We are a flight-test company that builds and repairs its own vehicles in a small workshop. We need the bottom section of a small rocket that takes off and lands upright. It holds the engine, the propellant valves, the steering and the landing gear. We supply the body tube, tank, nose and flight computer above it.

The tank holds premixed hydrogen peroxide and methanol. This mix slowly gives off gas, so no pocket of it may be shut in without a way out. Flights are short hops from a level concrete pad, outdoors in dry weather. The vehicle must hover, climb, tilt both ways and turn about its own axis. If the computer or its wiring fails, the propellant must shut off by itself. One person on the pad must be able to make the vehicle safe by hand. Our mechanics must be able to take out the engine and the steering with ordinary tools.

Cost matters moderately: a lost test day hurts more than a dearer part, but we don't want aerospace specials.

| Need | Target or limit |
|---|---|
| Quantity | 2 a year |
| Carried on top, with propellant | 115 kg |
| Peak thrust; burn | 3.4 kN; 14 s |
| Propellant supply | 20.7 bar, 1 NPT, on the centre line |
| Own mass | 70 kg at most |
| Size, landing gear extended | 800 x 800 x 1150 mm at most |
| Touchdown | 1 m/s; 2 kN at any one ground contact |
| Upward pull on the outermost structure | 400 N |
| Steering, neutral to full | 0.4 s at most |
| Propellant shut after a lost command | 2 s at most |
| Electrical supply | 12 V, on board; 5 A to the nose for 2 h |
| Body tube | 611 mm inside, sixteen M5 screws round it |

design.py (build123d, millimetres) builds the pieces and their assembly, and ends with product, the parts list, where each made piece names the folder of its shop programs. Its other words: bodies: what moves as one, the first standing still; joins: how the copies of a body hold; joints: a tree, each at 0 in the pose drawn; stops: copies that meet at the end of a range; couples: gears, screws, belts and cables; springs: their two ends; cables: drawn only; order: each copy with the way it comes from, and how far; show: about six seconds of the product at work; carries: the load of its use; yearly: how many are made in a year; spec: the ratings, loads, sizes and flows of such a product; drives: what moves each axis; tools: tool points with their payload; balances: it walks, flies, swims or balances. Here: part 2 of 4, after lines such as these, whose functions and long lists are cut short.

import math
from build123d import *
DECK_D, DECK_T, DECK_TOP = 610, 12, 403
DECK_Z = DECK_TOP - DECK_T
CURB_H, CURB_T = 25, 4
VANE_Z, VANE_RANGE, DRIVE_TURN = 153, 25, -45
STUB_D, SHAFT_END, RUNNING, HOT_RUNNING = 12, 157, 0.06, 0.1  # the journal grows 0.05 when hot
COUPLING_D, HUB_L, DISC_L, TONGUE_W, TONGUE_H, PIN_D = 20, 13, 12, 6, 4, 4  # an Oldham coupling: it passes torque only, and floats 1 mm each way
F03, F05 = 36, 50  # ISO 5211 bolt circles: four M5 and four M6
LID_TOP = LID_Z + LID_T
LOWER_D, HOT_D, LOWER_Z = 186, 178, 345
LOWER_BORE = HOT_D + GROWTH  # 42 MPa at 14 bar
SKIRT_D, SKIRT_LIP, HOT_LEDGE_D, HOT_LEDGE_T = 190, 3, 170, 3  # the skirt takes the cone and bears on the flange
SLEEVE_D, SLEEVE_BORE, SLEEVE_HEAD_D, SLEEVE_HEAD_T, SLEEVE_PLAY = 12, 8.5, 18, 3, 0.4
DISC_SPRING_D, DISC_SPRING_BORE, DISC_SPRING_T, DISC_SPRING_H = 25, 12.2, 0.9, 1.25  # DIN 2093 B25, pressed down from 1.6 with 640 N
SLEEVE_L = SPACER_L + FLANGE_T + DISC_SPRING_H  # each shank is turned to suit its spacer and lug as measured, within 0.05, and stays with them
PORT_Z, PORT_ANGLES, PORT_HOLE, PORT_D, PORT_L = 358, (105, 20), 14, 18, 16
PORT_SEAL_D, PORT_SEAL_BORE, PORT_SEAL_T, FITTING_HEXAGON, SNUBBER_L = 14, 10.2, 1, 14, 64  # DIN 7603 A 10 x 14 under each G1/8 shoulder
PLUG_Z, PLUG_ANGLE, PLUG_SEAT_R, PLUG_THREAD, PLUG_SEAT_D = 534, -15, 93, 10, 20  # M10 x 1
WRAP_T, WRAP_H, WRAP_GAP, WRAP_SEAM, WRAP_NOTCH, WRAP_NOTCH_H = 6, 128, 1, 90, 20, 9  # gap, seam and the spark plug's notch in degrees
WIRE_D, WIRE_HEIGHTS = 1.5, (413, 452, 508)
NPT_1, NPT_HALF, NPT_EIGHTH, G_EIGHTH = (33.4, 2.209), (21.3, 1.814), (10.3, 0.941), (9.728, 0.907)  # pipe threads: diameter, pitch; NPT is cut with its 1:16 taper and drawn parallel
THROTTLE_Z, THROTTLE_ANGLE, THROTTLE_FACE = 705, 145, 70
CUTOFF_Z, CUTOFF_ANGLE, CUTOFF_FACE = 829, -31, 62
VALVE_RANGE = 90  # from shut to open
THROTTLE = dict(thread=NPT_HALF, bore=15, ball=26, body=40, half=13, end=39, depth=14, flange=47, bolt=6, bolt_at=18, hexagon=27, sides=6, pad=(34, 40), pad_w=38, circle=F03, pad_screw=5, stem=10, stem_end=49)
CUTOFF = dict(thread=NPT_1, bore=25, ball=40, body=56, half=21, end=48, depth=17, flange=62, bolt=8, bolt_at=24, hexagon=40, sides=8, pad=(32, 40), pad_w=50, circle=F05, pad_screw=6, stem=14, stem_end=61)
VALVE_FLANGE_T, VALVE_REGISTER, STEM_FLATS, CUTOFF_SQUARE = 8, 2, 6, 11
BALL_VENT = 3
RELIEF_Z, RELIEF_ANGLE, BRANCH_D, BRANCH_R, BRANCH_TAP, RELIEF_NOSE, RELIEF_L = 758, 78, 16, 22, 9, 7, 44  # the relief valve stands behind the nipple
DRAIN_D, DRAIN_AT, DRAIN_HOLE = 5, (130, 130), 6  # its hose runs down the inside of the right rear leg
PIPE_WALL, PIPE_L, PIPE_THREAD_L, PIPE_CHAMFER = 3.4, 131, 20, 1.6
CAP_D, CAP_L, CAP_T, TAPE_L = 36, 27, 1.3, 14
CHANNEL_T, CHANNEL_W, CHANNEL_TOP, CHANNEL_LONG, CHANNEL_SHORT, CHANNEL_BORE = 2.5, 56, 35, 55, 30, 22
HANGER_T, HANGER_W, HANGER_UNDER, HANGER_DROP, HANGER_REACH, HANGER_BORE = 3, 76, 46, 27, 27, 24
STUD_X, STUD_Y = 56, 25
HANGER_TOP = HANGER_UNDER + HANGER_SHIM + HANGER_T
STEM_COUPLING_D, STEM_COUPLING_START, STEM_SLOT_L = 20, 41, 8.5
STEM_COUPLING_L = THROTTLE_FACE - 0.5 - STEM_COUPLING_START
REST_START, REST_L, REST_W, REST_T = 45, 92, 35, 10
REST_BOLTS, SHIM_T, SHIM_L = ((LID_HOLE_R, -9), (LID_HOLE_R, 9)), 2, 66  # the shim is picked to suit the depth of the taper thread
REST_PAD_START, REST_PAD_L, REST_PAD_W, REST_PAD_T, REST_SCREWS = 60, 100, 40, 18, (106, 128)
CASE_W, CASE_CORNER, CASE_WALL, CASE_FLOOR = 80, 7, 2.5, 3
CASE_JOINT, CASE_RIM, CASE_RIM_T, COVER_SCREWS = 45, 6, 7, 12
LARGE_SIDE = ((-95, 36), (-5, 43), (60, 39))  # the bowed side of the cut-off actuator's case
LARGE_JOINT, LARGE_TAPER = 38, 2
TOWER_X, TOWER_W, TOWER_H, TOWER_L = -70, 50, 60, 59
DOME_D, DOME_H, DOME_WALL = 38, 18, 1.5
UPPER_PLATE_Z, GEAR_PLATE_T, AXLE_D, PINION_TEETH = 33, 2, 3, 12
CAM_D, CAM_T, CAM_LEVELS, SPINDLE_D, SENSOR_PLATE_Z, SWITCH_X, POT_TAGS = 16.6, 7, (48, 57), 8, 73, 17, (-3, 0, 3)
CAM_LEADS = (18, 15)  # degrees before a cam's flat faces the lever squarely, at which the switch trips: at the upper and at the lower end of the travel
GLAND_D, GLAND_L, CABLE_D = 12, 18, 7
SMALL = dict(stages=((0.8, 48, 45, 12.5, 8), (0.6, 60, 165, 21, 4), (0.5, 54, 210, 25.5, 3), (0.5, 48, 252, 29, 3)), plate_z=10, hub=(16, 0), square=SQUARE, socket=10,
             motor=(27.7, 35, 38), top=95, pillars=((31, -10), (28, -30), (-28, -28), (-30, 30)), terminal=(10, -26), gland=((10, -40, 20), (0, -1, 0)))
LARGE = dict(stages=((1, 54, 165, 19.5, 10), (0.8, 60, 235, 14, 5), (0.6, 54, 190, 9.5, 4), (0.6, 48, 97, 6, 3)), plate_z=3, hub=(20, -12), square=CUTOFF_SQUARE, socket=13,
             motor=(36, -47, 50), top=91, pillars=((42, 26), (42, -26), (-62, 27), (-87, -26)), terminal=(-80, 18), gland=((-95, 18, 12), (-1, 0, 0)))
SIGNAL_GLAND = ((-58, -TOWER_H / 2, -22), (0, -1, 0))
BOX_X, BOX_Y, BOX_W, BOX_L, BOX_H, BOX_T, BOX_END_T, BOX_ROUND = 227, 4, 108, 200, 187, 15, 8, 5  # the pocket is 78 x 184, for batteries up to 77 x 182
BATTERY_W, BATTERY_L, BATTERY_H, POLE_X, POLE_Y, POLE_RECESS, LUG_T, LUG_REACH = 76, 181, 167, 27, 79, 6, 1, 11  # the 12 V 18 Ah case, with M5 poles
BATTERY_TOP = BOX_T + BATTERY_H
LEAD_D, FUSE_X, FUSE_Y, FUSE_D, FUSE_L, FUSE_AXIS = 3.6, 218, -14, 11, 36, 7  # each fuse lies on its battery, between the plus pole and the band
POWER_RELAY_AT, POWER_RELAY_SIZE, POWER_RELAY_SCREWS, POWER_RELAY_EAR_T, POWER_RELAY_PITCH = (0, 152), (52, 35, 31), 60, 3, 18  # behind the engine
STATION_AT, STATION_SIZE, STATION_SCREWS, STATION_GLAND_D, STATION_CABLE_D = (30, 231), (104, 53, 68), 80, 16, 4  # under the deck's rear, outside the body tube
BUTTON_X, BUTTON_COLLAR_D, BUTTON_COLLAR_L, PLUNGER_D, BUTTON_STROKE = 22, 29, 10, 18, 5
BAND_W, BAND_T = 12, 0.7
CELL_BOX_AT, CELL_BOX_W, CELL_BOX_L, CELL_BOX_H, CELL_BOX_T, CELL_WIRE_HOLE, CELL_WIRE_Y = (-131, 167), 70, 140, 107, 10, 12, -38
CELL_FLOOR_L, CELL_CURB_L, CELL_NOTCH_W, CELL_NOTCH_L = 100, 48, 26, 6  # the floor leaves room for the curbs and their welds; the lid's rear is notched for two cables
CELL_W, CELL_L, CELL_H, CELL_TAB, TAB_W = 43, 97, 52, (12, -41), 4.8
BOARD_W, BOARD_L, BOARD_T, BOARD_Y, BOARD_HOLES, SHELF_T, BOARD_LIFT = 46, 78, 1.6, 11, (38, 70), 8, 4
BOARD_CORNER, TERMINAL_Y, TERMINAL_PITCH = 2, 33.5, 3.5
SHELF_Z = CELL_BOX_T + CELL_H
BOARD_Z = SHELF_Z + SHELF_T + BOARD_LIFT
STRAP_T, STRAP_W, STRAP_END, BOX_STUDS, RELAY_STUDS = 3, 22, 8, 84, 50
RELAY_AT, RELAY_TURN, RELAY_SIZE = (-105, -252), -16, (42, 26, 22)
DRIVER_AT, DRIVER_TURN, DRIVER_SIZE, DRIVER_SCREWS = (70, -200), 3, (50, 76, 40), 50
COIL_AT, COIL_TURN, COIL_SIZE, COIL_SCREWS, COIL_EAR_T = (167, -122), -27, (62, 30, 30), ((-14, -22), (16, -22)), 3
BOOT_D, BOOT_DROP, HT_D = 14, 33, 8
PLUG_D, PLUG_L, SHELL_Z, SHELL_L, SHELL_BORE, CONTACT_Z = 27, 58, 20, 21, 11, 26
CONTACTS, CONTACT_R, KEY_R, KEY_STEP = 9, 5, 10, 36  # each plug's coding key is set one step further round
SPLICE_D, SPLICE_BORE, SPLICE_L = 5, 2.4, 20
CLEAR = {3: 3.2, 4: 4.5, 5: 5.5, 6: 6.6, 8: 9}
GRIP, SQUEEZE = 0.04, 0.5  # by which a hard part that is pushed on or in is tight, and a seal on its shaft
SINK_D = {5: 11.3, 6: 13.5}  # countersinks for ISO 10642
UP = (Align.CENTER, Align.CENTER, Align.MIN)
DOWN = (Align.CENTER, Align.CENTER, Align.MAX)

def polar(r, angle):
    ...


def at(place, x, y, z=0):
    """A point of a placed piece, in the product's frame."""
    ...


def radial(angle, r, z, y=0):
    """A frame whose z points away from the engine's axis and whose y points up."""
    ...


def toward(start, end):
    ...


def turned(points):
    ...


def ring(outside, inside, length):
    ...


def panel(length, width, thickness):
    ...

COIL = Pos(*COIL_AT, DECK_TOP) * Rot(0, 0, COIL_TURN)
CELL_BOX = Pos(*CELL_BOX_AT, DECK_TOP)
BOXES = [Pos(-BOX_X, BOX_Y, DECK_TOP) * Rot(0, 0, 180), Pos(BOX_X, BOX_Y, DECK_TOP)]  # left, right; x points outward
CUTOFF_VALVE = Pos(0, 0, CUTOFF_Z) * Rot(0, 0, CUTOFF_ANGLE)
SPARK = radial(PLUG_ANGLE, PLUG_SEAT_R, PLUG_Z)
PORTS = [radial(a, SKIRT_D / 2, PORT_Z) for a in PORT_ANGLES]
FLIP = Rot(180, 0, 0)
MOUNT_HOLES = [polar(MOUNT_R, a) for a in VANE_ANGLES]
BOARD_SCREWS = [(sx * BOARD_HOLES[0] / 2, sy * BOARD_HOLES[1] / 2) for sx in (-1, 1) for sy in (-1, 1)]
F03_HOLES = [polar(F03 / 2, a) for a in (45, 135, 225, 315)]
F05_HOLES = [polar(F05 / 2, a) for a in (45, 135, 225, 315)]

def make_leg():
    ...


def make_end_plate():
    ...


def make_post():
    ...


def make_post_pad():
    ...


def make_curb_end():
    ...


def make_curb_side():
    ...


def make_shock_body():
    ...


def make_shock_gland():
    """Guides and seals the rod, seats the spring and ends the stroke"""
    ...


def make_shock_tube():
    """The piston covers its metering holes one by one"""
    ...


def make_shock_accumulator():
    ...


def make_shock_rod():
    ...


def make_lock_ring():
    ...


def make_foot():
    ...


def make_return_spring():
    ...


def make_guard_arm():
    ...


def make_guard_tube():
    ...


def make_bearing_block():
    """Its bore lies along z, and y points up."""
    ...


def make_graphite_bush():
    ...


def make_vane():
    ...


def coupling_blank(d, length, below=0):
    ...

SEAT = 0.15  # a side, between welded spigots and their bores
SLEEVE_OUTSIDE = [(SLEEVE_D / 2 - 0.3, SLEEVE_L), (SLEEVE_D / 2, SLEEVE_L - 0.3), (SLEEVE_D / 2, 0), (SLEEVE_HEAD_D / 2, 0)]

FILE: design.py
def make_mount_sleeve():
    """The screw clamps it to the deck; only the disc spring under its head presses the lug"""
    return turned([*SLEEVE_OUTSIDE, (SLEEVE_HEAD_D / 2, -SLEEVE_HEAD_T), (SLEEVE_BORE / 2, -SLEEVE_HEAD_T), (SLEEVE_BORE / 2, SLEEVE_L)])


def make_disc_spring():
    inner, outer, land = DISC_SPRING_BORE / 2, DISC_SPRING_D / 2, 0.6
    return turned([(inner, 0), (inner + land, 0), (outer, DISC_SPRING_H - DISC_SPRING_T), (outer, DISC_SPRING_H), (outer - land, DISC_SPRING_H), (inner, DISC_SPRING_T)])


PORT_SPIGOT_L = (SKIRT_D - LOWER_BORE) / 2
PORT_OUTSIDE = [(PORT_HOLE / 2 - SEAT - 0.4, -PORT_SPIGOT_L), (PORT_HOLE / 2 - SEAT, 0.4 - PORT_SPIGOT_L), (PORT_HOLE / 2 - SEAT, 0), (PORT_D / 2, 0), (PORT_D / 2, PORT_L)]


def make_sensor_boss():
    """Tapped G1/8, and faced square to the thread for the sealing ring"""
    return turned([(G_EIGHTH[0] / 2, -PORT_SPIGOT_L), *PORT_OUTSIDE, (G_EIGHTH[0] / 2, PORT_L)])


WRAP_IN_R, NOTCH_START = LOWER_D / 2 - 0.1, (PLUG_ANGLE - WRAP_SEAM) % 360 - WRAP_NOTCH / 2


def make_heat_wrap():
    with BuildPart() as wrap:
        with BuildSketch(Plane.XZ):
            with Locations((WRAP_IN_R, 0)):
                Rectangle(WRAP_T, WRAP_H, align=Align.MIN)
        revolve(axis=Axis.Z, revolution_arc=360 - WRAP_GAP)
        with BuildSketch(Plane.XZ.rotated((0, 0, NOTCH_START))):
            with Locations((WRAP_IN_R, WRAP_H)):
                Rectangle(3 * WRAP_T, 2 * WRAP_NOTCH_H)
        revolve(axis=Axis.Z, revolution_arc=WRAP_NOTCH, mode=Mode.SUBTRACT)
    return wrap.part


def make_wire_band():
    r = WRAP_IN_R + WRAP_T + WIRE_D / 2 - 0.2
    with BuildPart() as band:
        Torus(r, WIRE_D / 2)
        with Locations((r + 5, 0, 0)):  # the twisted ends
            Cylinder(WIRE_D * 0.8, 10, rotation=(0, 90, 0))
    return band.part


def make_spark_plug():
    with BuildPart() as plug:
        add(turned([(0, -15), (0.8, -15), (0.8, -12.7), (PLUG_THREAD / 2, -12.7), (PLUG_THREAD / 2, 0), (7.5, 0), (7.5, 14), (0, 14)]))
        with BuildSketch(Plane.XY.offset(6)):
            RegularPolygon(8, 6, major_radius=False)
        extrude(amount=6)
    return plug.part


def make_plug_insulator():
    return turned([(0, 14), (5, 14), (5, 40), (3, 41), (3, 49), (0, 49)])


def make_boot():
    """An elbow: it pushes on along z, and its lead leaves along -y."""
    with BuildPart() as boot:
        add(turned([(4.8, 0), (BOOT_D / 2, 0, 1), (BOOT_D / 2, 29), (5, 31), (5, 37, 2), (0, 37), (0, 23), (3, 23), (3, 15), (4.8, 14)]))
        with BuildSketch(Plane.XZ.offset(4)):
            with Locations((0, 21)):
                Circle(BOOT_D / 2 - 0.5)
        extrude(amount=BOOT_DROP - 4)
        with BuildSketch(Plane.XZ.offset(BOOT_DROP)):
            with Locations((0, 21)):
                Circle(HT_D / 2)
        extrude(amount=-20, mode=Mode.SUBTRACT)
        Cylinder(4.8, 14, align=UP, mode=Mode.SUBTRACT)
    return boot.part


def pipe_fitting(length, hexagon):
    """A G1/8 nose below z = 0, with a hexagon above."""
    with BuildPart() as fitting:
        Cylinder(G_EIGHTH[0] / 2, 8, align=DOWN)
        with BuildSketch():
            RegularPolygon(hexagon / 2, 6, major_radius=False)
        extrude(amount=length)
    return fitting.part


def make_snubber():
    """A porous disc on a stand-off tube, which keeps the transducer cool"""
    with BuildPart() as snubber:
        add(pipe_fitting(10, FITTING_HEXAGON))
        Cylinder(3.2, 50, align=UP)
        with BuildSketch(Plane.XY.offset(SNUBBER_L)):
            RegularPolygon(FITTING_HEXAGON / 2, 6, major_radius=False)
        extrude(amount=-18)
        with Locations((0, 0, SNUBBER_L)):
            Hole(G_EIGHTH[0] / 2, 10)
            Hole(1.5)
    return snubber.part


def make_transducer():
    with BuildPart() as transducer:
        add(pipe_fitting(8, 22))
        add(turned([(0, 8), (10.5, 8), (10.5, 44, 2), (5, 44), (4, 52), (0, 52)]))
    return transducer.part


def make_thermocouple():
    with BuildPart() as probe:  # it reaches to the middle of the hot pack's outlet
        add(pipe_fitting(20, FITTING_HEXAGON))
        Cylinder(1.6, 95, align=DOWN)
        add(turned([(0, 20), (1.6, 20), (1.6, 30), (4, 30), (4, 52), (0, 52)]))
    return probe.part


# ---------------------------------------------------------------- feed
def valve_body(v):
    with BuildPart() as body:
        Cylinder(v["body"] / 2, 2 * v["half"])
        with BuildSketch(Plane.YZ):
            Circle(v["stem"] / 2 + 5)
        extrude(amount=v["pad"][0])
        with BuildSketch(Plane.YZ.offset(v["pad"][0])):
            RectangleRounded(v["pad_w"], v["pad_w"], 5)
            with PolarLocations(v["circle"] / 2, 4, start_angle=45):
                Circle(v["pad_screw"] / 2, mode=Mode.SUBTRACT)
        extrude(amount=v["pad"][1] - v["pad"][0])
        with BuildSketch():  # two ears on the tie bolts keep it from turning
            with PolarLocations(v["bolt_at"] * math.sqrt(2), 2, -45, 180):
                with Locations((-v["bolt"] / 2, 0)):
                    SlotCenterToCenter(v["bolt"], v["bolt"] + 4)
                Circle(v["bolt"] / 2, mode=Mode.SUBTRACT)
        extrude(amount=VALVE_FLANGE_T / 2, both=True)
        Cylinder(v["ball"] / 2 + 1, 2 * v["half"], mode=Mode.SUBTRACT)
        with Locations((0, 0, v["half"]), (0, 0, -v["half"])):  # the ends' registers
            Cylinder(v["ball"] / 2 + 4, 2 * VALVE_REGISTER, mode=Mode.SUBTRACT)
        with BuildSketch(Plane.YZ):
            Circle((v["stem"] + RUNNING) / 2)
        extrude(amount=v["pad"][1], mode=Mode.SUBTRACT)
        with BuildSketch(Plane.YZ):  # the room of the stem's collar
            Circle(v["stem"] / 2 + 2)
        extrude(amount=v["ball"] / 2 + 3, mode=Mode.SUBTRACT)
        with BuildSketch(Plane.YZ.offset(v["pad"][1])):  # the packing's seat
            Circle(v["stem"] / 2 + 3)
        extrude(amount=-8, mode=Mode.SUBTRACT)
    return body.part


def valve_end(v):
    with BuildPart() as end:
        with BuildSketch(Plane.XY.offset(v["half"])):
            RectangleRounded(v["flange"], v["flange"], v["flange"] / 2 - v["bolt_at"])
            with GridLocations(2 * v["bolt_at"], 2 * v["bolt_at"], 2, 2):
                Circle(v["bolt"] / 2, mode=Mode.SUBTRACT)
        extrude(amount=VALVE_FLANGE_T)
        with BuildSketch(Plane.XY.offset(v["half"])):
            RegularPolygon(v["hexagon"] / 2, v["sides"], major_radius=False, rotation=180 / v["sides"])
        extrude(amount=v["end"] - v["half"])
        chamfer(end.edges().group_by(Axis.Z)[-1], 1)
        with Locations((0, 0, v["half"] - VALVE_REGISTER)):
            add(ring(v["ball"] + 8, v["ball"] + 2, VALVE_REGISTER))
        with Locations((0, 0, v["end"])):
            Hole(v["thread"][0] / 2, v["depth"])
            Hole(v["bore"] / 2)
    return end.part


def valve_bolt(v):
    """A tie bolt with its nut."""
    grip, d = v["half"] + VALVE_FLANGE_T, v["bolt"]
    with BuildPart() as bolt:
        with Locations((0, 0, d / 2)):
            Cylinder(d / 2, 2 * grip + 1.4 * d)
        for z, height in ((grip, 0.85 * d), (-grip, -0.7 * d)):
            with BuildSketch(Plane.XY.offset(z)):
                RegularPolygon(HEXAGON[d] / 2, 6, major_radius=False, rotation=30)
            extrude(amount=height)
    return bolt.part


def valve_seat(v):
    with BuildPart() as seat:
        with Locations((0, 0, v["half"] / 2)):
            add(ring(v["ball"] + 2, v["bore"], v["half"] / 2))
        Sphere(v["ball"] / 2 + 0.02, mode=Mode.SUBTRACT)
    return seat.part


def valve_ball(v):
    """Shut: its bore lies across the flow, and a hole vents it upstream, so that no peroxide is locked in it"""
    with BuildPart() as ball:
        Sphere(v["ball"] / 2)
        Cylinder(v["bore"] / 2, v["ball"], rotation=(90, 0, 0), mode=Mode.SUBTRACT)
        Cylinder(BALL_VENT / 2, v["ball"], align=UP, mode=Mode.SUBTRACT)
        with Locations((v["ball"] / 2, 0, 0)):
            Box(7, 4, v["ball"], mode=Mode.SUBTRACT)
    return ball.part


def valve_stem(v, head):
    """head: the flats or the square that the drive takes."""
    with BuildPart() as stem:
        with BuildSketch(Plane.YZ.offset(v["ball"] / 2 - 3.5)):
            Rectangle(4, v["stem"] - 3)
        extrude(amount=4)
        with BuildSketch(Plane.YZ.offset(v["ball"] / 2 + 0.2)):
            Circle(v["stem"] / 2)
        extrude(amount=v["pad"][1] + 0.3 - v["ball"] / 2)
        with BuildSketch(Plane.YZ.offset(v["ball"] / 2 + 0.2)):  # a collar keeps it from blowing out
            Circle(v["stem"] / 2 + 1.5)
        extrude(amount=2.7)
        with BuildSketch(Plane.YZ.offset(v["pad"][1])):
            Circle(v["stem"] / 2)
            Rectangle(*head, mode=Mode.INTERSECT)
        extrude(amount=v["stem_end"] - v["pad"][1])
    return stem.part


def valve_packing(v):
    return ring(v["stem"] + 6 + GRIP, v["stem"] - 2 * SQUEEZE, 8)


NIPPLE_Z = THROTTLE_Z + THROTTLE["end"] - THROTTLE["depth"] + 1
NIPPLE_L, NIPPLE_HEX_T = CUTOFF_Z - CUTOFF["end"] + CUTOFF["depth"] - 1 - NIPPLE_Z, 9
NIPPLE_HEX_Z = CUTOFF_Z - CUTOFF["end"] - NIPPLE_HEX_T - 2 - NIPPLE_Z


def make_reducing_nipple():
    """1/2 NPT below, 1 NPT above; its 1/8 NPT side port looks along x"""
    small, large, bore = NPT_HALF[0] / 2, NPT_1[0] / 2, THROTTLE["bore"] / 2
    with BuildPart() as nipple:
        with BuildSketch(Plane.XY.offset(NIPPLE_HEX_Z)):
            RegularPolygon(17.5, 6, major_radius=False)
            Circle(small, mode=Mode.SUBTRACT)
        extrude(amount=NIPPLE_HEX_T)
        add(turned([(bore, 0), (small - 1, 0), (small, 1), (small, NIPPLE_HEX_Z + 1), (large, NIPPLE_HEX_Z + 1), (large, NIPPLE_L - 1), (large - 1, NIPPLE_L), (CUTOFF["bore"] / 2, NIPPLE_L), (bore, NIPPLE_HEX_Z + NIPPLE_HEX_T)]))
        with Locations(radial(0, BRANCH_R, RELIEF_Z - NIPPLE_Z)):
            Cylinder(BRANCH_D / 2, BRANCH_R, align=DOWN)
            Cylinder(NPT_EIGHTH[0] / 2, BRANCH_TAP, align=DOWN, mode=Mode.SUBTRACT)
            Cylinder(DRAIN_D / 2, BRANCH_R, align=DOWN, mode=Mode.SUBTRACT)
        Cylinder(bore, NIPPLE_L, align=UP, mode=Mode.SUBTRACT)
    return nipple.part


def make_relief_valve():
    """Bleeds the room between the two shut balls at 31 bar. Its 1/8 NPT nose lies below z = 0, and a tube nut takes the hose"""
    with BuildPart() as relief:
        add(turned([(0, 2), (2, 2), (2, -RELIEF_NOSE), (NPT_EIGHTH[0] / 2 - 0.8, -RELIEF_NOSE), (NPT_EIGHTH[0] / 2, 0.8 - RELIEF_NOSE), (NPT_EIGHTH[0] / 2, 3), (4.5, RELIEF_L), (0, RELIEF_L)]))
        for z, length, flats in ((3, 26, FITTING_HEXAGON), (RELIEF_L - 11, 11, 12)):
            with BuildSketch(Plane.XY.offset(z)):
                RegularPolygon(flats / 2, 6, major_radius=False)
            extrude(amount=length)
        with Locations((0, 0, RELIEF_L)):
            Cylinder(DRAIN_D / 2, 10, align=DOWN, mode=Mode.SUBTRACT)
    return relief.part


PIPE_R = NPT_1[0] / 2


def make_inlet_pipe():
    """1 inch schedule 40 pipe, threaded 1 NPT at both ends."""
    return turned([(PIPE_R - PIPE_WALL, 0), (PIPE_R - PIPE_CHAMFER, 0), (PIPE_R, PIPE_CHAMFER), (PIPE_R, PIPE_L - PIPE_CHAMFER), (PIPE_R - PIPE_CHAMFER, PIPE_L), (PIPE_R - PIPE_WALL, PIPE_L)])


def make_thread_tape():
    return ring(NPT_1[0] + 0.8, NPT_1[0], TAPE_L)


def make_inlet_cap():
    """z = 0 lies on the pipe's end."""
    return turned([(0, 0), (PIPE_R - 0.15, 0), (PIPE_R - 0.15, CAP_T - CAP_L), (CAP_D / 2, CAP_T - CAP_L), (CAP_D / 2, CAP_T, 1), (0, CAP_T)])


CHANNEL_SPAN = THROTTLE_FACE - THROTTLE["pad"][1]


def make_throttle_bracket():
    """A channel, whose bolts take an open spanner: the actuator's face is z = 0, the valve's pad lies below it, and y points up."""
    t, top, span = CHANNEL_T, CHANNEL_TOP, CHANNEL_SPAN
    with BuildPart() as channel:
        with BuildSketch(Plane.YZ) as section:
            Polygon((top - CHANNEL_LONG, 0), (top - CHANNEL_LONG, -t), (top - t, -t), (top - t, t - span), (top - CHANNEL_SHORT, t - span), (top - CHANNEL_SHORT, -span), (top, -span), (top, 0), align=None)
            fillet(section.vertices().filter_by_position(Axis.X, top - t - 0.1, top - t + 0.1), t)
            fillet(section.vertices().group_by(Axis.X)[-1], 2 * t)
        extrude(amount=CHANNEL_W / 2, both=True)
        Hole(CHANNEL_BORE / 2)
        with Locations(*F03_HOLES):
            Hole(CLEAR[5] / 2)
    return channel.part


def make_cutoff_bracket():
    """An angle: the valve's pad is z = 0, and y points up."""
    t, under = HANGER_T, HANGER_TOP - HANGER_T
    with BuildPart() as hanger:
        with BuildSketch(Plane.YZ) as section:
            Polygon((-HANGER_DROP, 0), (under + t, 0), (under + t, HANGER_REACH), (under, HANGER_REACH), (under, t), (-HANGER_DROP, t), align=None)
            fillet(section.vertices().sort_by_distance((under + t, 0, 0))[0], 2 * t)
            fillet(section.vertices().sort_by_distance((under, t, 0))[0], t)
        extrude(amount=HANGER_W / 2, both=True)
        Hole(HANGER_BORE / 2)
        with Locations(*F05_HOLES):
            Hole(CLEAR[6] / 2)
        with BuildSketch(Plane.XZ.offset(-under - t)):
            with Locations(*[(s * STUD_Y, STUD_X - CUTOFF["pad"][1]) for s in (-1, 1)]):
                Circle(CLEAR[6] / 2)
        extrude(amount=t, mode=Mode.SUBTRACT)
    return hanger.part


def make_stem_coupling():
    with BuildPart() as coupling:
        add(coupling_blank(STEM_COUPLING_D, STEM_COUPLING_L))
        Box(STEM_COUPLING_D, STEM_FLATS + RUNNING, STEM_SLOT_L, align=UP, mode=Mode.SUBTRACT)
    return coupling.part


def make_actuator_rest():
    """x runs out from the engine's axis. It is screwed on, so that the engine can drop out through the deck."""
    with BuildPart() as rest:
        with Locations((REST_START + REST_L / 2, 0)):
            Box(REST_L, REST_W, REST_T, align=UP)
        with Locations(*[(x, 0) for x in REST_SCREWS]):
            Hole(5 / 2)
        with Locations(*[(*p, REST_T) for p in REST_BOLTS]):
            CounterSinkHole(CLEAR[5] / 2, SINK_D[5] / 2, counter_sink_angle=90)
    return rest.part


def make_rest_shim():
    with BuildPart() as shim:
        with BuildSketch():
            with Locations((REST_START + REST_L - SHIM_L / 2, 0)):
                RectangleRounded(SHIM_L, REST_W, 2)
            with Locations(*[(x, 0) for x in REST_SCREWS]):
                Circle(CLEAR[5] / 2, mode=Mode.SUBTRACT)
        extrude(amount=SHIM_T)
    return shim.part


REST_SINK_D, REST_SINK_L = 10, 9


def make_rest_pad():
    with BuildPart() as pad:
        with Locations((REST_PAD_START + REST_PAD_L / 2, 0)):
            Box(REST_PAD_L, REST_PAD_W, REST_PAD_T, align=UP)
        with Locations(*[(x, 0, REST_PAD_T) for x in REST_SCREWS]):
            CounterBoreHole(CLEAR[5] / 2, REST_SINK_D / 2, REST_SINK_L)
    return pad.part


# ---------------------------------------------------------------- actuators, as sold
def small_outline(grow):
    with BuildSketch() as outline:
        RectangleRounded(CASE_W + 2 * grow, CASE_W + 2 * grow, CASE_CORNER + 0.6 * grow)
    return outline.sketch


def large_outline(grow):
    near, middle, far = [(x + lean * grow, y + grow) for (x, y), lean in zip(LARGE_SIDE, (-1, 0, 1))]
    below = [(x, -y) for x, y in (near, middle, far)]
    with BuildSketch() as outline:
        with BuildLine():
            ThreePointArc(*below)
            Line(below[2], far)
            ThreePointArc(far, middle, near)
            Line(near, below[0])
        make_face()
        fillet(outline.vertices(), CASE_CORNER + 0.6 * grow)
    return outline.sketch


SMALL.update(outline=small_outline, joint=CASE_JOINT)
LARGE.update(outline=large_outline, joint=LARGE_JOINT)
SMALL["screws"] = [at(Rot(0, 0, a), x, y)[:2] for a in (0, 90, 180, 270) for x, y in ((40.3, 40.3), (43, 15), (43, -15))]
LARGE["screws"] = [tuple(large_outline(CASE_RIM / 2 + 0.3).wire().position_at((k + 0.5) / COVER_SCREWS))[:2] for k in range(COVER_SCREWS)]


def axles(a):
    """The output's axis, the three gears' and the motor's."""
    points = [(0, 0)]
    for module, teeth, angle, _, _ in a["stages"]:
        x, y = polar(module * (teeth + PINION_TEETH) / 2, angle)
        points.append((points[-1][0] + x, points[-1][1] + y))
    return points


def gland_place(spot):
    return Plane(spot[0], z_dir=spot[1]).location


def case_openings(a, glands):
    """The room for shaft, seal, glands and cover screws in an actuator's base."""
    hub, start = a["hub"]
    with BuildPart() as room:
        with Locations((0, 0, start)):
            Cylinder((hub + RUNNING) / 2, a["plate_z"] - start, align=UP)
            Cylinder(hub / 2 + 3, 4, align=UP)
        with Locations(*map(gland_place, glands)):
            Cylinder(GLAND_D / 2, CASE_WALL + 0.2, align=DOWN)
        with Locations(*[(*p, a["joint"]) for p in a["screws"]]):
            Cylinder(1.25, 6, align=DOWN)
    return room.part


def make_actuator_base():
    with BuildPart() as base:
        extrude(small_outline(0), amount=CASE_JOINT)
        fillet(base.edges().group_by(Axis.Z)[0], 2)
        rim = extrude(Pos(0, 0, CASE_JOINT) * small_outline(CASE_RIM), amount=-CASE_RIM_T, mode=Mode.PRIVATE)
        add(rim)
        chamfer(base.edges().group_by(Axis.Z)[-1], 0.6)
        extrude(Pos(0, 0, CASE_FLOOR) * small_outline(-CASE_WALL), amount=CASE_JOINT, mode=Mode.SUBTRACT)
        Cylinder(F03 / 2 + 6, SMALL["plate_z"], align=UP)
        with Locations(*F03_HOLES):
            Cylinder(5 / 2, 8.5, align=UP, mode=Mode.SUBTRACT)
        add(case_openings(SMALL, [SMALL["gland"]]), mode=Mode.SUBTRACT)
    return base.part


def make_cutoff_actuator_base():
    with BuildPart() as base:
        extrude(large_outline(0), amount=LARGE_JOINT)
        fillet(base.edges().group_by(Axis.Z)[0], 2)
        with BuildSketch(Plane.XY.offset(CASE_FLOOR)):
            with Locations((TOWER_X, 0)):
                RectangleRounded(TOWER_W, TOWER_H, CASE_CORNER)
        extrude(amount=-TOWER_L - CASE_FLOOR)
        fillet(base.edges().group_by(Axis.Z)[0], 4)
        extrude(Pos(0, 0, LARGE_JOINT) * large_outline(CASE_RIM + 1), amount=-CASE_RIM_T)
        chamfer(base.edges().group_by(Axis.Z)[-1], 0.6)
        with BuildSketch(Plane.XY.offset(LARGE["hub"][1])):  # the output's boss, and the ledge that it hangs by
            Circle(LARGE["hub"][0] / 2 + 5)
            with Locations((0, HANGER_UNDER - 7)):
                RectangleRounded(HANGER_W, 14, 2)
        extrude(amount=CASE_FLOOR - LARGE["hub"][1])
        extrude(Pos(0, 0, CASE_FLOOR) * large_outline(-CASE_WALL), amount=LARGE_JOINT, mode=Mode.SUBTRACT)
        with BuildSketch(Plane.XY.offset(CASE_FLOOR)):
            with Locations((TOWER_X, 0)):
                RectangleRounded(TOWER_W - 2 * CASE_WALL, TOWER_H - 2 * CASE_WALL, CASE_CORNER - CASE_WALL)
        extrude(amount=CASE_WALL - TOWER_L - CASE_FLOOR, mode=Mode.SUBTRACT)
        with BuildSketch(Plane.XZ.offset(-HANGER_UNDER)):
            with Locations(*[(s * STUD_Y, STUD_X - CUTOFF_FACE) for s in (-1, 1)]):
                Circle(6 / 2)
        extrude(amount=11, mode=Mode.SUBTRACT)
        add(case_openings(LARGE, [LARGE["gland"], SIGNAL_GLAND]), mode=Mode.SUBTRACT)
    return base.part


def actuator_cover(a, rim, taper, boss):
    outline, joint, crown = a["outline"], a["joint"], a["top"] - boss
    with BuildPart() as cover:
        loft([Pos(0, 0, joint) * outline(0), Pos(0, 0, crown) * outline(-taper)])
        fillet(cover.edges().group_by(Axis.Z)[-1], 3)
        with BuildPart() as flange:
            extrude(Pos(0, 0, joint) * outline(rim), amount=CASE_RIM_T)
            chamfer(flange.edges().group_by(Axis.Z)[0] + flange.edges().group_by(Axis.Z)[-1], 0.6)
        with Locations((0, 0, a["top"])):
            Cylinder(DOME_D / 2 + 3, boss + 1, align=DOWN)
            Hole(SPINDLE_D / 2 + 0.1)
        loft([Pos(0, 0, joint) * outline(-CASE_WALL), Pos(0, 0, crown - CASE_WALL) * outline(-CASE_WALL - taper)], mode=Mode.SUBTRACT)
        with Locations(*[(*p, joint) for p in a["screws"]]):
            Cylinder(1.25, CASE_RIM_T, align=UP, mode=Mode.SUBTRACT)
    return cover.part


def make_actuator_cover():
    return actuator_cover(SMALL, CASE_RIM, 0.8, 1)


def make_cutoff_actuator_cover():
    return actuator_cover(LARGE, CASE_RIM + 1, LARGE_TAPER, 4)


def make_cover_screw():
    return turned([(0, -12), (1.25, -12), (1.25, 0), (2.2, 0), (2.2, 1.6, 1), (0, 1.6)])


def make_dome():
    r = DOME_D / 2
    return turned([(r - DOME_WALL, 0), (r, 0), (r, DOME_H, 5), (0, DOME_H), (0, DOME_H - DOME_WALL), (r - DOME_WALL, DOME_H - DOME_WALL, 5 - DOME_WALL)])


def make_pointer():
    with BuildPart() as pointer:
        add(turned([(SPINDLE_D / 2, 0.5), (16, 0.5), (16, 9, 2), (0, 9), (0, 7), (SPINDLE_D / 2, 7)]))
        with BuildSketch(Plane.XY.offset(9)):
            SlotOverall(27, 5)
        extrude(amount=4)
    return pointer.part


def make_gland():
    with BuildPart() as gland:
        add(turned([(CABLE_D / 2, -5), (GLAND_D / 2, -5), (GLAND_D / 2, 0), (7, 0), (7, GLAND_L, 3), (CABLE_D / 2, GLAND_L)]))
        for z, height in ((0, 4), (7, 6)):
            with BuildSketch(Plane.XY.offset(z)):
                RegularPolygon(7.5, 6, major_radius=False)
                Circle(GLAND_D / 2, mode=Mode.SUBTRACT)
            extrude(amount=height)
    return gland.part


def gear_frame(a):
    """Two plates on pillars, with the gears' axles and the posts for switches and potentiometer"""
    low, points, gland_x, gland_y = a["plate_z"], axles(a), *a["terminal"]
    with BuildPart() as frame:
        for z, bore in ((low, a["hub"][0]), (UPPER_PLATE_Z, 10)):
            extrude(Pos(0, 0, z) * a["outline"](-CASE_WALL - 0.5), amount=GEAR_PLATE_T)
            with BuildSketch(Plane.XY.offset(z)):
                Circle((bore + RUNNING) / 2)
                with Locations(points[4]):
                    Circle(5)
                with Locations((gland_x, gland_y) if z > low else a["wire_way"]):
                    RectangleRounded(*((20, 14) if z > low else (10, 7)), 3)
            extrude(amount=GEAR_PLATE_T, mode=Mode.SUBTRACT)
        with BuildSketch(Plane.XY.offset(low)):
            with Locations(*a["pillars"]):
                Circle(3)
            with Locations(*points[1:4]):
                Circle(AXLE_D / 2)
        extrude(amount=UPPER_PLATE_Z - low)
        with BuildSketch(Plane.XY.offset(UPPER_PLATE_Z)):
            with Locations((SWITCH_X + 2, -5), (SWITCH_X + 2, 5)):
                Circle(1.5)
        extrude(amount=SENSOR_PLATE_Z - UPPER_PLATE_Z)
        with BuildSketch(Plane.XY.offset(SENSOR_PLATE_Z)):
            with Locations((8, 0)):
                RectangleRounded(31, 22, 4)
            Circle((SPINDLE_D + RUNNING) / 2, mode=Mode.SUBTRACT)
        extrude(amount=GEAR_PLATE_T)
    return frame.part


SMALL["wire_way"], LARGE["wire_way"] = (-10, -30), (-68, 23)


def pitch_r(module, teeth):
    return module * teeth / 2 - 0.1  # the teeth are left off


def output_shaft(a):
    (module, teeth, _, z, width), (hub, start), top = a["stages"][0], a["hub"], a["top"] + 7
    r, step = pitch_r(module, teeth), a["plate_z"] + GEAR_PLATE_T + 0.3
    with BuildPart() as shaft:
        add(turned([(0, start), (hub / 2, start), (hub / 2, step), (7, step), (7, z), (r, z), (r, z + width), (5, z + width), (5, UPPER_PLATE_Z + 4), (SPINDLE_D / 2, UPPER_PLATE_Z + 4), (SPINDLE_D / 2, top), (0, top)]))
        with Locations((0, 0, start)):
            Box(a["square"], a["square"], a["socket"], align=UP, mode=Mode.SUBTRACT)
    return shaft.part


def compound_gear(a, k):
    """Its pinion works in stage k - 1, and its wheel in stage k"""
    (pinion_module, _, _, pinion_z, pinion_w), (module, teeth, _, z, width) = a["stages"][k - 1 : k + 1]
    low, high = min(pinion_z, z), max(pinion_z + pinion_w, z + width)
    with BuildPart() as gear:
        with Locations((0, 0, z)):
            Cylinder(pitch_r(module, teeth), width, align=UP)
        with Locations((0, 0, low)):
            Cylinder(pitch_r(pinion_module, PINION_TEETH), high - low, align=UP)
        Hole((AXLE_D + RUNNING) / 2)
    return gear.part


def motor_frame(a):
    """z = 0 at the motor's face, with its can above."""
    _, z, length = a["motor"]
    return Pos(*axles(a)[4], z) if z > 0 else Pos(*axles(a)[4], z + length) * FLIP


def motor_stator(a):
    r, length, bore = a["motor"][0] / 2, a["motor"][2], 1.5 + RUNNING / 2
    with BuildPart() as stator:  # can, magnets and brush cap
        add(turned([(bore, -GEAR_PLATE_T), (5, -GEAR_PLATE_T), (5, 0), (r, 0, 1), (r, length, 1), (5, length), (5, length + 2), (bore, length + 2), (bore, length - 3), (r - 1, length - 3),
                    (r - 1, length - 10), (r - 4.5, length - 10), (r - 4.5, 5), (r - 1, 5), (r - 1, 1.5), (bore, 1.5)]))
        with Locations((0, -r + 5, length), (0, r - 5, length)):
            Box(3, 0.6, 3, align=UP)
    return stator.part


def motor_rotor(a):
    r, length, (module, *_, width) = a["motor"][0] / 2 - 5, a["motor"][2], a["stages"][3]
    pinion = pitch_r(module, PINION_TEETH)
    return turned([(0, -3 - width), (pinion, -3 - width), (pinion, -3), (1.5, -3), (1.5, 5), (r, 5), (r, length - 12), (3.5, length - 12), (3.5, length - 4), (1.5, length - 4), (1.5, length + 2), (0, length + 2)])


def make_cam():
    """The switch's lever drops onto its flat at the end of the travel"""
    with BuildPart() as cam:
        with BuildSketch():
            Circle(CAM_D / 2)
            Circle(SPINDLE_D / 2, mode=Mode.SUBTRACT)
            with Locations((CAM_D / 2, 0)):
                Rectangle(3, CAM_D, mode=Mode.SUBTRACT)
        extrude(amount=CAM_T)
        with BuildSketch(Plane.YZ.offset(-CAM_D / 2)):  # the set screw's socket
            with Locations((0, CAM_T / 2)):
                RegularPolygon(1.2, 6)
        extrude(amount=2.5, mode=Mode.SUBTRACT)
    return cam.part


def make_limit_switch():
    """Its tags are, along y: rest, work and common. A diode from rest to work lets the motor run back out of the end position"""
    with BuildPart() as switch:
        with BuildSketch():
            with Locations((SWITCH_X, 0)):
                Rectangle(10, 20)
            with Locations((SWITCH_X + 2, -5), (SWITCH_X + 2, 5)):
                Circle(1.5, mode=Mode.SUBTRACT)
        extrude(amount=CAM_T)
        with BuildSketch(Plane.XY.offset(1.5)):
            Polygon((SWITCH_X - 5, 9), (CAM_D / 2 + 0.05, 2), (CAM_D / 2 + 0.05, -4), (CAM_D / 2 + 0.55, -4), (CAM_D / 2 + 0.55, 2), (SWITCH_X - 5, 8), align=None)
            with Locations(*[(SWITCH_X + 6.5, y) for y in (-8, 0, 8)]):
                Rectangle(3, 0.6)
        extrude(amount=CAM_T - 3)
        with Locations((SWITCH_X + 7.6, -4, CAM_T / 2)):
            Cylinder(0.3, 8, rotation=(90, 0, 0))
            Cylinder(2, 5.5, rotation=(90, 0, 0))
    return switch.part


def make_potentiometer():
    with BuildPart() as potentiometer:  # hollow-shaft type
        add(ring(22, SPINDLE_D + RUNNING, 7))
        with Locations(*[(x, -12, 3.5) for x in POT_TAGS]):
            Box(1.5, 4, 0.6)
    return potentiometer.part


def make_terminal_block():
    with BuildPart() as block:
        Box(16, 8, 12, align=UP)
        with Locations(*[(x, 0, 12) for x in (-6, -3, 0, 3, 6)]):
            Hole(1.1, 3)
    return block.part


def shaft_seal(a):
    return ring(a["hub"][0] + 6, a["hub"][0] - 2 * SQUEEZE, 4)

# ---------------------------------------------------------------- batteries, watchdog and ignition
def make_box_end():
    with BuildPart() as end:
        with BuildSketch() as outline:
            Rectangle(BOX_W, BOX_H, align=(Align.CENTER, Align.MIN))
            fillet(outline.vertices().group_by(Axis.Y)[-1], BOX_ROUND)
        extrude(amount=BOX_END_T)
    return end.part


def make_box_side():
    with BuildPart() as side:
        with BuildSketch():
            Rectangle(BOX_L - 2 * BOX_END_T, BOX_H, align=(Align.CENTER, Align.MIN))
            Polygon((-BAND_W / 2 - 1, BATTERY_TOP), (BAND_W / 2 + 1, BATTERY_TOP), (BAND_W * 1.5, BOX_H), (-BAND_W * 1.5, BOX_H), align=None, mode=Mode.SUBTRACT)  # the band's notch
        extrude(amount=BOX_T)
    return side.part


def make_box_floor():
    return panel(BOX_W - 2 * BOX_T, BOX_L - 2 * BOX_END_T, BOX_T)


def battery_case(length, width, height):
    with BuildPart() as case:
        with BuildSketch():
            RectangleRounded(length, width, 3)
        extrude(amount=height)
        fillet(case.edges().group_by(Axis.Z)[-1], 1.5)
        with BuildSketch(Plane.XY.offset(height - 13)):  # the seam of its lid
            RectangleRounded(length + 2, width + 2, 3)
            RectangleRounded(length - 1, width - 1, 2.5, mode=Mode.SUBTRACT)
        extrude(amount=1, mode=Mode.SUBTRACT)
    return case.part


def make_battery():
    with BuildPart() as battery:
        add(battery_case(BATTERY_W, BATTERY_L, BATTERY_H))
        with Locations((POLE_X, -POLE_Y, BATTERY_H), (POLE_X, POLE_Y, BATTERY_H)):
            Box(25, 25, POLE_RECESS, align=DOWN, mode=Mode.SUBTRACT)
            Cylinder(7, POLE_RECESS, align=DOWN)
            Hole(5 / 2, 9)
    return battery.part


def make_cutoff_battery():
    with BuildPart() as battery:
        add(battery_case(CELL_W, CELL_L, CELL_H))
        with Locations((-CELL_TAB[0], CELL_TAB[1], CELL_H), (*CELL_TAB, CELL_H)):
            Cylinder(5, 2, align=UP)
            Box(TAB_W, 0.8, 9, align=UP)
    return battery.part


def make_battery_lug():
    """A ring terminal whose barrel is bent upright."""
    with BuildPart() as lug:
        with BuildSketch():
            Circle(5)
            Rectangle(LUG_REACH, 5.6, align=(Align.MIN, Align.CENTER))
            Circle(2.65, mode=Mode.SUBTRACT)
        extrude(amount=LUG_T)
        with Locations((LUG_REACH, 0)):
            add(turned([(0, 0), (2.9, 0), (2.9, 9), (3.8, 11), (3.8, 20), (LEAD_D / 2, 20), (LEAD_D / 2, 12), (0, 12)]))
    return lug.part


def make_fuse_holder():
    """An in-line holder along x, in a self-adhesive clip; its halves unscrew for the fuse"""
    with BuildPart() as holder:
        Cylinder(FUSE_D / 2, FUSE_L, rotation=(0, 90, 0))
        chamfer(holder.edges().filter_by(GeomType.CIRCLE), 2)
        Cylinder(FUSE_D / 2 + 1, 8, rotation=(0, 90, 0))
        with Locations((0, 0, -FUSE_AXIS)):
            Box(FUSE_L / 2, FUSE_D + 2, 2, align=UP)
        with Locations((-FUSE_L / 2, 0), (FUSE_L / 2, 0)):
            Cylinder(LEAD_D / 2, 12, rotation=(0, 90, 0), mode=Mode.SUBTRACT)
    return holder.part


def make_power_relay():
    """Its screw terminals are, along x: in, out and coil; the drives' pole lies toward -y"""
    length, width, height = POWER_RELAY_SIZE
    with BuildPart() as relay:
        with BuildSketch():
            RectangleRounded(length, width, 2)
        extrude(amount=height)
        with BuildSketch():
            SlotCenterToCenter(POWER_RELAY_SCREWS, 12)
            with GridLocations(POWER_RELAY_SCREWS, 0, 2, 1):
                Circle(CLEAR[4] / 2, mode=Mode.SUBTRACT)
        extrude(amount=POWER_RELAY_EAR_T)
        with Locations((0, 0, height)):
            with GridLocations(POWER_RELAY_PITCH, POWER_RELAY_PITCH, 3, 2):
                Box(8, 8, 6, align=DOWN, mode=Mode.SUBTRACT)
    return relay.part


BUTTONS = [Plane((s * BUTTON_X, STATION_SIZE[1] / 2 + BUTTON_COLLAR_L, -STATION_SIZE[2] / 2), (-1, 0, 0), (0, 1, 0)).location for s in (1, -1)]  # stop, arm
PLUNGER_L, STATION_GLAND_L = 16, DECK_T + 8


def make_stop_station():
    """Hangs from z = 0, with its buttons toward +y"""
    width, depth, height = STATION_SIZE
    with BuildPart() as station:
        with BuildSketch(Plane.XZ):
            with Locations((0, -height / 2)):
                RectangleRounded(width, height, 6)
        extrude(amount=depth / 2, both=True)
        Cylinder(STATION_GLAND_D / 2, STATION_GLAND_L, align=UP)
        with Locations((0, 0, STATION_GLAND_L)):
            with GridLocations(STATION_CABLE_D + 2, 0, 2, 1):
                Cylinder(STATION_CABLE_D / 2, STATION_GLAND_L + 5, align=DOWN, mode=Mode.SUBTRACT)
        with GridLocations(STATION_SCREWS, 0, 2, 1):
            Cylinder(4 / 2, 10, align=DOWN, mode=Mode.SUBTRACT)
        bore, floor = (PLUNGER_D + 0.2) / 2, -PLUNGER_L - BUTTON_STROKE
        with Locations(*BUTTONS):
            Cylinder(BUTTON_COLLAR_D / 2, BUTTON_COLLAR_L, align=DOWN)
            add(turned([(0, 0), (bore, 0), (bore, 2 - PLUNGER_L), (bore + 2, 2 - PLUNGER_L), (bore + 2, floor), (0, floor)]), mode=Mode.SUBTRACT)
    return station.part


def push_button(head):
    r = PLUNGER_D / 2
    return turned([(0, -PLUNGER_L), (r + 2, -PLUNGER_L), (r + 2, 2 - PLUNGER_L), (r, 2 - PLUNGER_L), *head])


def make_stop_button():
    """A mushroom that stays in until its key is turned"""
    return push_button([(PLUNGER_D / 2, BUTTON_STROKE + 1), (20, BUTTON_STROKE + 1), (20, BUTTON_STROKE + 13, 6), (0, BUTTON_STROKE + 13)])


def make_arm_button():
    return push_button([(PLUNGER_D / 2, BUTTON_STROKE + 1, 1), (0, BUTTON_STROKE + 1)])


def make_push_on():
    """An insulated receptacle; z = 0 lies on the battery's terminal."""
    with BuildPart() as receptacle:
        with BuildSketch():
            RectangleRounded(9, 5, 1.5)
        extrude(amount=9)
        add(turned([(0, 8), (2.4, 8), (3.4, 10), (3.4, 18), (1.7, 18), (1.7, 12), (0, 12)]))
        Box(TAB_W, 0.8 - GRIP, 7.5, align=UP, mode=Mode.SUBTRACT)
    return receptacle.part


def make_band():
    """A worm-drive band round box and deck; z = 0 is the deck's top."""
    box, curb = BOX_W / 2, BOX_W / 2 + CURB_T
    half = lambda t: [(curb + t, -DECK_T - t), (curb + t, CURB_H + t), (box + t, CURB_H + 30), (box + t, BATTERY_TOP + t)]
    loop = lambda t: [*half(t), *[(-x, z) for x, z in reversed(half(t))]]
    with BuildPart() as band:
        with BuildSketch(Plane.XZ):
            Polygon(*loop(BAND_T), align=None)
            Polygon(*loop(0), align=None, mode=Mode.SUBTRACT)
        extrude(amount=BAND_W / 2, both=True)
        with BuildSketch(Plane.XY.offset(3)):
            with Locations((curb + 0.3, 0)):
                RectangleRounded(11, BAND_W + 2, 3, align=(Align.MIN, Align.CENTER))
        extrude(amount=21)
        with Locations((curb + 6.5, 0, 24)):
            Cylinder(2.5, 8, align=UP)
        with BuildSketch(Plane.XY.offset(31)):
            with Locations((curb + 6.5, 0)):
                RegularPolygon(4, 6, major_radius=False)
        extrude(amount=5)
    return band.part


CELL_LID_Z, CELL_ROOM_W, CELL_ROOM_L = CELL_BOX_H - CELL_BOX_T, CELL_BOX_W - 2 * CELL_BOX_T, CELL_BOX_L - 2 * CELL_BOX_T


def make_small_box_end():
    return panel(CELL_BOX_W, CELL_BOX_H, CELL_BOX_T)


def make_small_box_side():
    with BuildPart() as side:
        with BuildSketch():
            Rectangle(CELL_ROOM_L, CELL_BOX_H)
            with Locations((0, CELL_BOX_H / 2)):  # the lid's tongue lies here, under the strap
                Rectangle(STRAP_W, 2 * CELL_BOX_T, mode=Mode.SUBTRACT)
        extrude(amount=CELL_BOX_T)
    return side.part


def make_small_box_floor():
    return panel(CELL_ROOM_W, CELL_FLOOR_L, CELL_BOX_T)


def make_small_box_lid():
    with BuildPart() as lid:
        with BuildSketch():
            Rectangle(CELL_ROOM_W, CELL_ROOM_L)
            Rectangle(CELL_BOX_W, STRAP_W)
            with Locations((0, CELL_WIRE_Y)):
                Circle(CELL_WIRE_HOLE / 2, mode=Mode.SUBTRACT)
            with Locations((0, CELL_ROOM_L / 2)):
                Rectangle(CELL_NOTCH_W, 2 * CELL_NOTCH_L, mode=Mode.SUBTRACT)
        extrude(amount=CELL_BOX_T)
    return lid.part


def strap(studs, screw):
    with BuildPart() as bar:
        with BuildSketch():
            RectangleRounded(studs + 2 * STRAP_END, STRAP_W, 2)
            with GridLocations(studs, 0, 2, 1):
                Circle(CLEAR[screw] / 2, mode=Mode.SUBTRACT)
        extrude(amount=STRAP_T)
    return bar.part


def make_box_strap():
    return strap(BOX_STUDS, 5)


def make_relay_strap():
    return strap(RELAY_STUDS, 4)


def board_plate(thickness, hole):
    with BuildPart() as plate:
        with BuildSketch():
            RectangleRounded(BOARD_W, BOARD_L, BOARD_CORNER)
            with Locations(*BOARD_SCREWS):
                Circle(hole / 2, mode=Mode.SUBTRACT)
        extrude(amount=thickness)
    return plate.part


def make_watchdog_board():
    return board_plate(BOARD_T, CLEAR[3])


def make_board_shelf():
    return board_plate(SHELF_T, 3)


def make_relay():
    with BuildPart() as relay:
        Box(*RELAY_SIZE, align=UP)
        fillet(relay.edges().filter_by(Axis.Z), 2)
    return relay.part


POTTING_T = 4


def make_spark_driver():
    width, length, height = DRIVER_SIZE
    with BuildPart() as case:
        with BuildSketch():
            RectangleRounded(width, length, 2)
        extrude(amount=height)
        with Locations((0, 0, height)):
            Box(width - 4, length - 4, POTTING_T, align=DOWN, mode=Mode.SUBTRACT)
        with GridLocations(0, DRIVER_SCREWS, 1, 2):
            Cylinder(4 / 2, 10, align=UP, mode=Mode.SUBTRACT)
    return case.part


def make_driver_potting():
    return panel(DRIVER_SIZE[0] - 4, DRIVER_SIZE[1] - 4, POTTING_T - 1)


COIL_TOWER = Plane((-COIL_SIZE[0] / 2 - 4, 0, COIL_SIZE[2] / 2), (0, 1, 0), (-1, 0, 0)).location  # y points down


def make_coil():
    length, width, height = COIL_SIZE
    with BuildPart() as coil:
        Box(length, width, height, align=UP)
        fillet(coil.edges().group_by(Axis.Z)[-1] + coil.edges().filter_by(Axis.Z), 3)
        with Locations((0, 0, 0)):  # the iron core round the windings
            Box(14, width + 3, height + 1.5, align=UP)
        with BuildSketch():
            with Locations((1, -width / 2 - 4)):
                RectangleRounded(46, 20, 4)
            with Locations(*COIL_SCREWS):
                Circle(CLEAR[4] / 2, mode=Mode.SUBTRACT)
        extrude(amount=COIL_EAR_T)
        add(COIL_TOWER * turned([(0, -4), (8, -4), (8, 0), (5, 0), (5, 14), (3, 15), (3, 23), (0, 23)]))
    return coil.part


def make_plug():
    """A round plastic cable plug: coupling ring at z = 0, cable clamp at the far end."""
    r = PLUG_D / 2
    with BuildPart() as plug:
        add(turned([(0, 6), (r - 6, 6), (r - 6, 2), (r - 4.5, 2), (r - 4.5, 10), (r - 2.5, 10), (r - 2.5, 0), (r, 0, 1), (r, SHELL_Z, 2), (SHELL_BORE / 2, SHELL_Z), (SHELL_BORE / 2, SHELL_Z + SHELL_L),
                    (10, SHELL_Z + SHELL_L), (7.5, SHELL_Z + SHELL_L + 4), (7.5, PLUG_L), (4.5, PLUG_L), (4.5, CONTACT_Z), (0, CONTACT_Z)]))
        with PolarLocations(r + 0.6, 12):
            Cylinder(1.3, 16, align=UP, mode=Mode.SUBTRACT)
        with BuildSketch(Plane.XY.offset(PLUG_L - 10)):
            RectangleRounded(25, 9, 2)
            Circle(4.5, mode=Mode.SUBTRACT)
        extrude(amount=8)
        with Locations((-9.5, 0, PLUG_L - 6), (9.5, 0, PLUG_L - 6)):
            Cylinder(2.3, 13, rotation=(90, 0, 0))
        with Locations((0, 0, 6)):
            Cylinder(0.9, 8, mode=Mode.SUBTRACT)
            with PolarLocations(CONTACT_R, CONTACTS - 1):
                Cylinder(0.9, 8, mode=Mode.SUBTRACT)
            with Locations((r - 5, 0)):  # the master keyway
                Box(3, 2.5, 4, align=DOWN, mode=Mode.SUBTRACT)
    return plug.part


def make_plug_key():
    """Stands in the groove inside the coupling ring, where only the right socket has a gap"""
    with BuildPart() as key:
        with Locations((KEY_R, 0, 10)):
            Box(1.8, 1.6, 7, align=DOWN)
    return key.part


def make_splice():
    r, end = SPLICE_D / 2, SPLICE_L / 2
    return turned([(SPLICE_BORE / 2, -end), (r, -end), (r, 5 - end), (r - 0.5, 6 - end), (r - 0.5, end - 6), (r, end - 5), (r, end), (SPLICE_BORE / 2, end)])


def make_plug_shell():
    return ring(PLUG_D - 3.5, SHELL_BORE, SHELL_L)


def make_cable_tie():
    with BuildPart() as tie:
        add(ring(13.4, 11, 4.8))
        with Locations((8, 0, 2.4)):
            Box(4.6, 6, 6.4)
    return tie.part


def make_earth_lug():
    with BuildPart() as lug:
        with BuildSketch():
            Circle(4)
            with Locations((7, 0)):
                Rectangle(10, 4.5)
            Circle(2.15, mode=Mode.SUBTRACT)
        extrude(amount=0.8)
        with BuildSketch(Plane.YZ.offset(10)):
            with Locations((0, 2.8)):
                Circle(2.8)
                Circle(1.3, mode=Mode.SUBTRACT)
        extrude(amount=12)
    return lug.part


# ---------------------------------------------------------------- standard fasteners, all stainless
HEXAGON = {4: 7, 5: 8, 6: 10, 8: 13}
WASHER, WEDGES = (12, 6.4, 1.6), {5: (9, 5.4, 2.2), 8: (16.6, 8.7, 2)}  # outside, bore, thickness: plain M6, and wedge-locking pairs
NUTS = {4: (3.2, 5), 5: (4.7, 6.2), 6: (5.2, 7)}  # heights of the hexagon and of the locking collar


def shank(d, length):
    return [(0, -length), (d / 2 - 0.5, -length), (d / 2, 0.5 - length)]


def socketed(profile, top, key):
    with BuildPart() as screw:
        add(turned(profile))
        with BuildSketch(Plane.XY.offset(top)):
            RegularPolygon(key / 2, 6, major_radius=False)
        extrude(amount=-0.65 * key, mode=Mode.SUBTRACT)
    return screw.part


def cap_screw(d, length):
    r, key = {4: (3.5, 3), 5: (4.25, 4), 6: (5, 5), 8: (6.5, 6)}[d]
    return socketed([*shank(d, length), (d / 2, 0), (r, 0), (r, 0.9 * d), (r - 0.1 * d, d), (0, d)], d, key)


def countersunk_screw(d, length):
    return socketed([*shank(d, length), (d / 2, -0.62 * d), (1.12 * d, 0), (0, 0)], 0, d - 2)


def pan_screw(d, length):
    r, height = {3: (2.8, 2.4), 4: (4, 3.1), 5: (4.75, 3.7)}[d]
    with BuildPart() as screw:
        add(turned([*shank(d, length), (d / 2, 0), (r, 0), (r, height, height / 2), (0, height)]))
        with Locations((0, 0, height)):
            for turn in (0, 90):
                Box(d, 0.8, height / 2, rotation=(0, 0, turn), align=DOWN, mode=Mode.SUBTRACT)
    return screw.part


def hexagon(d, height):
    flat = HEXAGON[d] / 2
    with BuildPart() as head:
        with BuildSketch():
            RegularPolygon(flat, 6, major_radius=False)
        extrude(amount=height)
        add(turned([(0, 0), (flat - 0.1, 0), (flat * 1.2, flat * 0.15), (flat * 1.2, height - flat * 0.15), (flat - 0.1, height), (0, height)]), mode=Mode.INTERSECT)
    return head.part


def hex_bolt(d, length):
    with BuildPart() as bolt:
        add(hexagon(d, {5: 3.5, 6: 4}[d]))
        add(turned([*shank(d, length), (d / 2, 0), (0, 0)]))
    return bolt.part


def lock_nut(d):
    (body, height), flat = NUTS[d], HEXAGON[d] / 2
    with BuildPart() as nut:
        add(hexagon(d, body))
        add(turned([(0, body), (0.94 * flat, body), (0.8 * flat, height), (0, height)]))
        Hole(d / 2)
    return nut.part


def stud(d, length):
    return turned([*shank(d, length), (d / 2, 0), (0, 0)])


def make_spring_pin():
    with BuildPart() as pin:
        Cylinder((PIN_D + GRIP) / 2, COUPLING_D)
        chamfer(pin.edges().filter_by(GeomType.CIRCLE), 0.4)
        Hole(PIN_D / 2 - 0.8)
        with Locations((0, -PIN_D / 2)):
            Box(0.5, PIN_D, COUPLING_D, mode=Mode.SUBTRACT)
    return pin.part


# ---------------------------------------------------------------- where the small things stand
BOTH = (-1, 1)
BATTERIES = [box * Pos(0, 0, BOX_T) for box in BOXES]
POLES = [b * Pos(POLE_X, s * POLE_Y, BATTERY_H) * Rot(0, 0, -90 * s) for b in BATTERIES for s in BOTH]  # left rear, left front, right front, right rear
CELL_TABS = [CELL_BOX * Pos(s * CELL_TAB[0], CELL_TAB[1], SHELF_Z + 2) for s in BOTH]
BOARD = CELL_BOX * Pos(0, BOARD_Y, BOARD_Z)
PLUG_BOOT, COIL_BOOT = SPARK * Pos(0, 0, 26), COIL * COIL_TOWER
SNUBBER, THERMOCOUPLE = [p * Pos(0, 0, PORT_L + PORT_SEAL_T) for p in PORTS]
TRANSDUCER = SNUBBER * Pos(0, 0, SNUBBER_L + PORT_SEAL_T)
SLEEVES = [Pos(*p, DECK_Z - SLEEVE_L) for p in MOUNT_HOLES]
RELIEF = radial(RELIEF_ANGLE, BRANCH_R, RELIEF_Z)
THROTTLE_BRACKET = radial(THROTTLE_ANGLE, THROTTLE_FACE, THROTTLE_Z)
CUTOFF_BRACKET = radial(CUTOFF_ANGLE, CUTOFF["pad"][1], CUTOFF_Z)
REST = Pos(0, 0, LID_TOP) * Rot(0, 0, THROTTLE_ANGLE)
HANGER_STUDS = [CUTOFF_VALVE * Pos(STUD_X, s * STUD_Y, HANGER_TOP) for s in BOTH]
# Plugs, from the coupling ring toward the cable: front, right, rear and left vane, throttle, cut-off, ignition, power, sensors
PLUGS = [toward((-288, -318, 13.5), (-239, -288, 13.5)) * Rot(0, 0, 90), toward((301, -10, 251), (296, -10, 193)), toward((10, 301, 251), (10, 296, 193)), toward((-303, -44, 222), (-308, -32, 176)),
         toward((45, 200, DECK_TOP + 13.5), (-10, 194, DECK_TOP + 13.5)), toward((-49, -61, LID_TOP + 14), (2, -36, LID_TOP + 17)), toward((66, -104, 636), (48, -66, 669)),
         toward((62, 146, DECK_TOP + 1), (62, 146, DECK_TOP + 59)), toward((52, 264, DECK_TOP + 13.5), (-6, 264, DECK_TOP + 13.5))]
HARNESS = [(40, -36, 692), (36, 0, 704), (18, 38, 690), (-28, 76, 646), (-74, 88, 620), (-104, 46, 618), (-114, 12, 590), (-113, 0, 539), (-108, -17, 499), (-124, -38, 458),
           (-130, -76, 424), (-118, -114, 412), (-96, -122, 411), (-44, -126, 411), (-3, -182, 411), (24, -232, 414), (57, -251, 419), (107, -244, 420), (156, -194, 425)]
TIES = [toward(HARNESS[k], Vector(HARNESS[k]) + Vector(HARNESS[k + 1]) - Vector(HARNESS[k - 1])) for k in (1, 5, 8, 11, 12, 16)] + [toward(HARNESS[-1], (184, -168, 440))]
# Butt splices, from the middle along the wire: the orange pair, the red wire twice, the black, the white and the relay's lead; then the cut-off motor's pair
SPLICES = [Plane(middle, z_dir=along).location for middle, along in (
    ((-117, -27, 488), (-16, -8, -11)), ((-113, -32, 484), (-16, -8, -11)), ((-101, -42, 464), (-6, -10, -27)), ((170, -183, 440), (22, 14, 21)), ((177, -180, 434), (26, 16, 18)), ((133, -196, 418), (-14, 4, 8)),
    ((148, -240, 406), (10, 2, 0)), ((-134, 127, 542), (1, 0, 4)), ((-128, 131, 540), (1, 0, 4)))]
CAM_TURNS = [(-upper - CAM_LEADS[0], -lower + CAM_LEADS[1]) for lower, upper in [(-VANE_RANGE, VANE_RANGE)] * 4 + [(0, VALVE_RANGE)]]

if __name__ == "__main__":
    leg, end_plate, post, post_pad, curb_end, curb_side = make_leg(), make_end_plate(), make_post(), make_post_pad(), make_curb_end(), make_curb_side()
    shock_body, shock_gland, shock_tube, accumulator, shock_rod = make_shock_body(), make_shock_gland(), make_shock_tube(), make_shock_accumulator(), make_shock_rod()
    lock_ring, foot, spring = make_lock_ring(), make_foot(), make_return_spring()
    arm, guard, block, bush, vane = make_guard_arm(), make_guard_tube(), make_bearing_block(), make_graphite_bush(), make_vane()
